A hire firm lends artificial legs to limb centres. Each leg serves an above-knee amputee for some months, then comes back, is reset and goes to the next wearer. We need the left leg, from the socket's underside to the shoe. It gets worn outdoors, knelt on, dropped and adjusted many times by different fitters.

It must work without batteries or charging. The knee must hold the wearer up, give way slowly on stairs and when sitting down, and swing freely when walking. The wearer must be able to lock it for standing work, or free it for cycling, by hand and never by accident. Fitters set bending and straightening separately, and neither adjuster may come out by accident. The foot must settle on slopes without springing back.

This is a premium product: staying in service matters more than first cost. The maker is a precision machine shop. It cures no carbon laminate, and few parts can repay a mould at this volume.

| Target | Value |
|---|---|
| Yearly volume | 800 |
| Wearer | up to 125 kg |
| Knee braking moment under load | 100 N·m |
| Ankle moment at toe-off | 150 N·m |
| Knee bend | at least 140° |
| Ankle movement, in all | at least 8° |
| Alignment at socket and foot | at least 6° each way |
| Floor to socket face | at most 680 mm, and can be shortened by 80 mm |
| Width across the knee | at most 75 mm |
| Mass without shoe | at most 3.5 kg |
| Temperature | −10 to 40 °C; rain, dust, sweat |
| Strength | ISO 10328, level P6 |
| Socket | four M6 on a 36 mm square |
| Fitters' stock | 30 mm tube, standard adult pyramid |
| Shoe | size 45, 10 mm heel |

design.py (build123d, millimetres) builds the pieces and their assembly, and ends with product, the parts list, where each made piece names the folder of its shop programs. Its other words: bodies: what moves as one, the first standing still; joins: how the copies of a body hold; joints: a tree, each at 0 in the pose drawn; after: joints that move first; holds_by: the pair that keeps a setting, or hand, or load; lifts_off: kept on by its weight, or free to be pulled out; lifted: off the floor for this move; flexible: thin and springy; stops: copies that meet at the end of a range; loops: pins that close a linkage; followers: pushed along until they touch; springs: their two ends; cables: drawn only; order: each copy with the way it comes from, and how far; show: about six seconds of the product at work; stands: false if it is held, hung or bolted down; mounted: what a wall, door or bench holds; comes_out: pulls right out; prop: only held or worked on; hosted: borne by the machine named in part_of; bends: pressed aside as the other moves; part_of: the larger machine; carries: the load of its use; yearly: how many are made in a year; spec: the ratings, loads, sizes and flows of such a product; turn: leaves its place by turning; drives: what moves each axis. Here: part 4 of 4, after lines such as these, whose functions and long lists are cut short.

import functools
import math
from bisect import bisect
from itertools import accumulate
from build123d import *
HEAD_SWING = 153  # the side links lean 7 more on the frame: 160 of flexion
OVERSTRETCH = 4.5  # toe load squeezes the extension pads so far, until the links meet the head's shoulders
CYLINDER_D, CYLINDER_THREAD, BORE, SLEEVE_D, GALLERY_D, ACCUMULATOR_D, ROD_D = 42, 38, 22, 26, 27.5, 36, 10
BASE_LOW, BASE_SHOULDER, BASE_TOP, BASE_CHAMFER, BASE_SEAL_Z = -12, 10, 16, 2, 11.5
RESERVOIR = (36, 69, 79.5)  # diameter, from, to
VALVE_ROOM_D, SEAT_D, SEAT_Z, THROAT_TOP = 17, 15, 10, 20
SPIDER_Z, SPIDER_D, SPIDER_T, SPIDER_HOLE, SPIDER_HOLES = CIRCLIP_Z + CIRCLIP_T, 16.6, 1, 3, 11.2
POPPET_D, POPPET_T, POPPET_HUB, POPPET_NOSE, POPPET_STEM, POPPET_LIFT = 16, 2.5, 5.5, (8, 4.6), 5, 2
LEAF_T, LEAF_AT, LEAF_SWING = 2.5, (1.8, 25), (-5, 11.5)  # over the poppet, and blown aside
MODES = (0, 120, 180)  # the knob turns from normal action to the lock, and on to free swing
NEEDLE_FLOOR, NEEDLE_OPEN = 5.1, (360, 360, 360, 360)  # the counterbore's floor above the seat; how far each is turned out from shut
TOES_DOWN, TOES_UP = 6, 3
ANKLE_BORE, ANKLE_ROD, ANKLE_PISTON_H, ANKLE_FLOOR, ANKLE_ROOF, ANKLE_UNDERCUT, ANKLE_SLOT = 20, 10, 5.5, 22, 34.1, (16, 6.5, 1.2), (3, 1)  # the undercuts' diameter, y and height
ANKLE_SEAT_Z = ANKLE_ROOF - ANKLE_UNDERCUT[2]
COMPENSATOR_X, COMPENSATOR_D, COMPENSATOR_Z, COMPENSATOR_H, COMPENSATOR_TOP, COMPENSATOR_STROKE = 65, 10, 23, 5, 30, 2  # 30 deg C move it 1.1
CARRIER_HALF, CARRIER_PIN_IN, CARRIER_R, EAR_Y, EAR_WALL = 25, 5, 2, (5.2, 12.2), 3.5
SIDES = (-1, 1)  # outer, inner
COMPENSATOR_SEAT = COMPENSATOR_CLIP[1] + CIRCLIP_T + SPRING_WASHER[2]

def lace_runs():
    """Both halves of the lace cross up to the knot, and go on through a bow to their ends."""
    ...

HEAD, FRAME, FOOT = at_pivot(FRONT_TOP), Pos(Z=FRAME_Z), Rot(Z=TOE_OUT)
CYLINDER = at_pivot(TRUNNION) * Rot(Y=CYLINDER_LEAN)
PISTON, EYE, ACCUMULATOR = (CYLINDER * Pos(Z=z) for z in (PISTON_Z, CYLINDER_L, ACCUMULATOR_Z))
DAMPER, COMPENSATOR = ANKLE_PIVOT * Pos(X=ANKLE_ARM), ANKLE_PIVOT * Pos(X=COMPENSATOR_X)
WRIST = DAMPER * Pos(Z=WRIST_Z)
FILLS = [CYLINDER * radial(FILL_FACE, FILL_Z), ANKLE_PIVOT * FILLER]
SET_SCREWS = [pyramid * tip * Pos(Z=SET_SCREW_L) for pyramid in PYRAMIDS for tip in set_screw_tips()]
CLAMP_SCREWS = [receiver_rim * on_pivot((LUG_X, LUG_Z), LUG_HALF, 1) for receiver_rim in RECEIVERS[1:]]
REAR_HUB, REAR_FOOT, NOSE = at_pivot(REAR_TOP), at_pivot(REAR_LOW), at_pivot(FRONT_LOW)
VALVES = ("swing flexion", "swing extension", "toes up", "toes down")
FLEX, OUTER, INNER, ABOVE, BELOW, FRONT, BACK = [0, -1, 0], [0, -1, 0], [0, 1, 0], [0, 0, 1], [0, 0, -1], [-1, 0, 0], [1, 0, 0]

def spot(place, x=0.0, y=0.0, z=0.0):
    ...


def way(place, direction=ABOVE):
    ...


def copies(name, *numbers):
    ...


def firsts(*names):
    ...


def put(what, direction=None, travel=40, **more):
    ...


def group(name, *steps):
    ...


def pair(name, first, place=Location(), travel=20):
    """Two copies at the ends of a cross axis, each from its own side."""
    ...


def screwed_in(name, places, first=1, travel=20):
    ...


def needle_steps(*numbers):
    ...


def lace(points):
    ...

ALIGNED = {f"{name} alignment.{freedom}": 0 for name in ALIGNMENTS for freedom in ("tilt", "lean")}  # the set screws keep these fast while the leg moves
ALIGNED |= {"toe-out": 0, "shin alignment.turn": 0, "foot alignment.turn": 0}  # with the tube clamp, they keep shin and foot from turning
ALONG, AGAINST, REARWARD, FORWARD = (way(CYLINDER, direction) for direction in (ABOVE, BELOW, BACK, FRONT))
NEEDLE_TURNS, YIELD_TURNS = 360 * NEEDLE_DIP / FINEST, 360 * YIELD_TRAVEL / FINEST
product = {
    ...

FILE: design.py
    "stops": [
        {"joint": "knee", "at": -OVERSTRETCH, "between": ["Outer side link-1", "Knee head-1"]},
        {"joint": "knee", "at": HEAD_SWING, "between": ["Outer rear link-1", "Stop pad-1"]},
        {"joint": "ankle", "at": -TOES_UP, "between": ["Ankle piston-1", "Ankle gland-1"]},
        {"joint": "ankle", "at": TOES_DOWN, "between": ["Ankle piston-1", "Ankle body-1"]},
        *[{"joint": "selector", "at": end, "between": ["Selector peg-1", "Rod eye-1"]} for end in (0, MODES[-1])],
        *[{"joint": f"{valve} valve", "at": NEEDLE_TURNS - turned, "between": [f"Needle-{n}", f"Keeper screw-{n}"]} for n, (valve, turned) in enumerate(zip(VALVES, NEEDLE_OPEN), 1)],
        {"joint": "stance yield", "at": -YIELD_TURNS, "between": ["Yield screw-1", "Selector-1"]},
        {"joint": "stance yield", "at": YIELD_TURNS, "between": ["Yield screw clip-1", "Selector-1"]},
        *[{"joint": "pendulum", "at": end, "between": ["Pendulum-1", "Piston-1"]} for end in LEAF_SWING],
    ],
    "bends": [["Extension pad-1", "Outer side link-1"], ["Extension pad-2", "Inner side link-1"]],
    "loops": [
        {"between": ["rear links", "frame"], "at": spot(REAR_FOOT), "axis": FLEX},
        {"between": ["piston", "head"], "at": spot(EYE), "axis": FLEX},
        *[{"between": ["ankle piston", f"slide block {n}"], "at": spot(WRIST, y=side * sum(EAR_Y) / 2), "axis": way(FOOT, FLEX)} for n, side in enumerate(SIDES, 1)],
    ],
    "followers": [
        {"joint": "push rod", "between": ["Push rod-1", "Selector-1", "Yield screw-1"], "toward": -1},  # no spring: the oil's pressure keeps it up
        {"joint": "release pin", "between": ["Release pin-1", "Gland-1"], "toward": -1},
        {"joint": "poppet", "between": ["Stance poppet-1", "Release pin-1", "Yield spool-1"], "toward": -1},
        {"joint": "detent", "between": ["Plunger ball-1", "Selector-1"], "toward": -1},
    ],
    "springs": [
        {"copy": "Accumulator spring-1", "from": ["cylinder", spot(CYLINDER, z=BASE_TOP)], "to": ["accumulator", spot(ACCUMULATOR)]},
        {"copy": "Poppet spring-1", "from": ["piston", spot(PISTON, z=SPIDER_Z + SPIDER_T)], "to": ["poppet", spot(PISTON, z=SEAT_Z - POPPET_T)]},
        {"copy": "Compensator spring-1", "from": ["ankle", spot(COMPENSATOR, z=COMPENSATOR_SEAT)], "to": ["compensator", spot(COMPENSATOR, z=COMPENSATOR_Z)]},
    ],
    # No supply, motor, sensor or board: the only cords are the shoe's laces.
    "cables": [lace(run) for run in lace_runs()],
    # Both cylinders are evacuated and filled through their fillers. The knee then takes 1.2 cm3 more, against its accumulator and through the filler's check valve.
    # The ankle is shut with its compensator held at mid stroke, and gets its pressure from the spring, which goes in last.
    # "opened": foot shell, sock and shoe are stretched and pulled on
    "order": [
        group("poppet", put("Stance poppet-1"), put("Valve plate-1", ALONG, 10), put("Relief spring-1", ALONG, 10), put("Poppet nut-1", ALONG, 10)),
        group("piston", put("Piston-1"), put("Piston seal-1", AGAINST, 10), put("Check valve-1", ALONG, 10), group("rod", put("Piston rod-1"), put("Push rod seal-1", AGAINST, 10)), put("@rod", ALONG, 15),
              put("Release pin-1", AGAINST, 50), group("push rod", put("Push rod-1"), put("Yield spool-1", AGAINST, 10)), put("@push rod", AGAINST, 120), put("Pendulum-1", REARWARD, 25), put("Pendulum pin-1", INNER, 12),
              put("@poppet", AGAINST, 20), put("Poppet spring-1", AGAINST, 12), put("Spider-1", AGAINST, 10), put("Circlip-1", AGAINST, 10)),
        group("accumulator", put("Accumulator piston-1"), put("Accumulator seal-1", ALONG, 10), put("Sleeve seal-2", ALONG, 10)),
        group("gland", put("Gland-1"), put("Check valve-2", AGAINST, 10), put("Gland seal-1", AGAINST, 15), put(copies("Gland dowel", 1, 2), INNER, 10), put("Rod seal-1", ALONG, 15), put("Rod guide-1", ALONG, 15)),
        group("cap", put("Cylinder cap-1"), put("Wiper-1", AGAINST, 15)),
        group("selector", put("Selector-1"), put("Selector peg-1", FORWARD, 10), group("yield screw", put("Yield screw-1"), put("Yield screw ring-1", REARWARD, 10)), put("@yield screw", REARWARD, 45),
              put("Yield screw clip-1", AGAINST, 8)),
        group("eye", put("Rod eye-1"), put("Eye bush-1", OUTER, 15), put("@selector", REARWARD, 30), put("Selector ring-1", FORWARD, 10), put(firsts("Plunger body", "Plunger ball"), FORWARD, 20)),
        group("cylinder", put("Cylinder base-1"), *pair("Pivot bush", 3), put("Check valve-5", ALONG, 15), put("Sleeve seal-1", ALONG, 10), put("Control sleeve-1", ALONG, 10), put("Accumulator spring-1", ALONG, 80),
              put("@accumulator", ALONG, 60), put("Cylinder barrel-1", ALONG, 90), put("@piston", ALONG, 75), put("@gland", ALONG, 80), put("@cap", ALONG, 70), put("@eye", ALONG, 20),
              *needle_steps(1, 2), put("Sealing washer-1", FORWARD, 10), put("Fill screw-1", FORWARD, 12)),
        group("head", put("Knee head-1"), *pair("Pivot bush", 1), *pair("Extension pad", 1), *pair("Stop pad", 1), put("Top plate-1", ABOVE, 10), put("Pyramid-1", ABOVE, 10), put("Head bolt-1", BELOW, 50),
              put("Knee pad-1", FRONT, 20), put("Pad washer-1", ABOVE, 10), put("Pad screw-1", ABOVE, 15)),
        group("outer rear link", put("Outer rear link-1"), put("Stud bush-1", INNER, 10)), group("inner rear link", put("Inner rear link-1"), put("Stud bush-2", OUTER, 10)),
        group("knee", put("Shin frame-1"), put("Pyramid-2", BELOW, 10), put("Pyramid bolt-1", path=[[0, 0, 30], [-40, 0, 0]]), put("Pivot sleeve-1", OUTER), *pair("Pivot bush", 5),
              put("Short pin-1", OUTER), put("Short pin-2", OUTER), *pair("Thrust washer", 1),
              group("head and cylinder", put("@head"), put("@cylinder", AGAINST, 30), put("Eye pin-1", OUTER, 50), put(copies("Long pin", 1, 2), OUTER, 60)),
              put("@head and cylinder", FRONT, 80), put("@outer rear link", OUTER, 20), put("@inner rear link", INNER, 20), *pair("Link stud", 1), *pair("Pivot screw", 5),
              put("Outer side link-1", OUTER, 20), put("Inner side link-1", INNER, 20), *pair("Trunnion cap", 1), *pair("Pivot screw", 1), *pair("Pivot screw", 3), *pair("Pivot screw", 7)),
        group("ankle piston", put("Ankle piston-1"), put("Ankle piston seal-1", ABOVE, 25)),
        group("ankle gland", put("Ankle gland-1"), put("Ankle gland seal-1", ABOVE, 10), put("Ankle rod seal-1", ABOVE, 10), put("Wiper-2", BELOW, 10)),
        group("compensator", put("Compensator piston-1"), put("Compensator seal-1", ABOVE, 10)),
        group("ankle", put("Ankle body-1"), *pair("Pivot bush", 7, FOOT), put(copies("Check valve", 3, 4), BELOW, 25), put("Restrictor valve-1", way(FILLS[1]), 25), put("Ankle rod seal-2", ABOVE, 15), put("Wiper-3", ABOVE, 10),
              put("Pyramid-3", ABOVE, 10), put("Pyramid bolt-2", BELOW, 70), put("@ankle piston", BELOW, 40), put("@ankle gland", BELOW, 35), *needle_steps(3, 4), put("@compensator", BELOW, 25),
              put("Sealing washer-2", way(FILLS[1]), 10), put("Fill screw-2", way(FILLS[1]), 12), put("Compensator spring-1", BELOW, 20), put("Compensator washer-1", BELOW, 10), put("Compensator clip-1", BELOW, 10)),
        group("foot", put("Spring carrier-1"), put("Toe spring-1", BELOW, 20), put("Spring plate-1", BELOW, 20), put(copies("Toe bolt", 1, 2), BELOW, 25),
              put("Heel spring-1", BELOW, 20), put("Washer plate-1", BELOW, 20), put(copies("Heel bolt", 1, 2), BELOW, 35),
              put("@ankle", ABOVE, 30), put("Ankle pin-1", way(FOOT, OUTER), 55), put("Pivot screw-9", way(FOOT, INNER), 20), *pair("Slide block", 1, FOOT), put("Wrist pin-1", way(FOOT, OUTER), 35),
              put(copies("Wrist clip", 1, 2), way(FOOT, BACK), 15), put("Foot shell-1", in_place="opened")),
        group("shin", put("Pylon-1"), put("Tube adapter-1", ABOVE), put("Tube adapter-2", BELOW), *screwed_in("Clamp screw", CLAMP_SCREWS)),
        put("@foot"), put("@shin", ABOVE, 25), *screwed_in("Set screw", SET_SCREWS[8:], 9), put("@knee", ABOVE, 25), *screwed_in("Set screw", SET_SCREWS[4:8], 5),
        group("socket adapter", put("Socket adapter-1"), put(copies("Socket screw", 1, 2, 3, 4), BELOW, 30)), put("@socket adapter", ABOVE, 25), *screwed_in("Set screw", SET_SCREWS[:4]),
        put("Sock-1", in_place="opened"), put(firsts("Shoe sole", "Shoe upper", "Shoe tongue", "Shoe pull loop"), in_place="opened"),
    ],
    "show": [{"move": {"knee": knee, "ankle": ankle, **ALIGNED}, "seconds": seconds}
             for knee, ankle, seconds in ((12, TOES_DOWN, 0.6), (-OVERSTRETCH, -TOES_UP, 0.8), (65, -TOES_UP, 0.8), (0, 0, 0.8), (HEAD_SWING, 0, 1.7), (0, 0, 1.5))],
    "drives": [],  # the wearer's hip moves the leg; both cylinders only brake
    "carries": [{"on": ["Toe spring-1", "Heel spring-1"], "newtons": 1500, "way": ABOVE}],  # from the floor: a wearer of 125 kg, walking
    "stands": False, "mounted": ["Socket adapter-1"], "part_of": "socket on the wearer's thigh",
    "spec": {
        "grams": 2700,  # estimate: knee 1.4 kg, foot 0.9, adapters and pylon 0.4; without sock and shoe
        "mates": [["Socket adapter-1", "holes 36"]],
        "loads": [{"joint": "knee", "newton_metres": 100}, {"joint": "ankle", "newton_metres": 150}, {"in": "Control sleeve-1", "bar": 180}, {"in": "Ankle body-1", "bar": 150}],  # a wearer of 125 kg
        "flows": [
            {"of": "silicone oil, 100 cSt", "bar": 180, "in": spot(CYLINDER, z=BASE_TOP), "out": spot(CYLINDER, y=(SLEEVE_D + RESERVOIR[0]) / 4, z=sum(RESERVOIR[1:]) / 2), "open": {"selector": MODES[2]}, "shut": {"selector": MODES[1]}},
            {"of": "silicone oil, 100 cSt", "bar": 150, "in": spot(DAMPER, x=(ANKLE_ROD + ANKLE_BORE) / 4, z=ANKLE_FLOOR + 1), "out": spot(DAMPER, x=(ANKLE_ROD + ANKLE_BORE) / 4, z=ANKLE_SEAT_Z),
             "open": {"toes up valve": 360}, "shut": {"toes up valve": -NEEDLE_OPEN[2], "toes down valve": -NEEDLE_OPEN[3]}},
        ],
    },
}
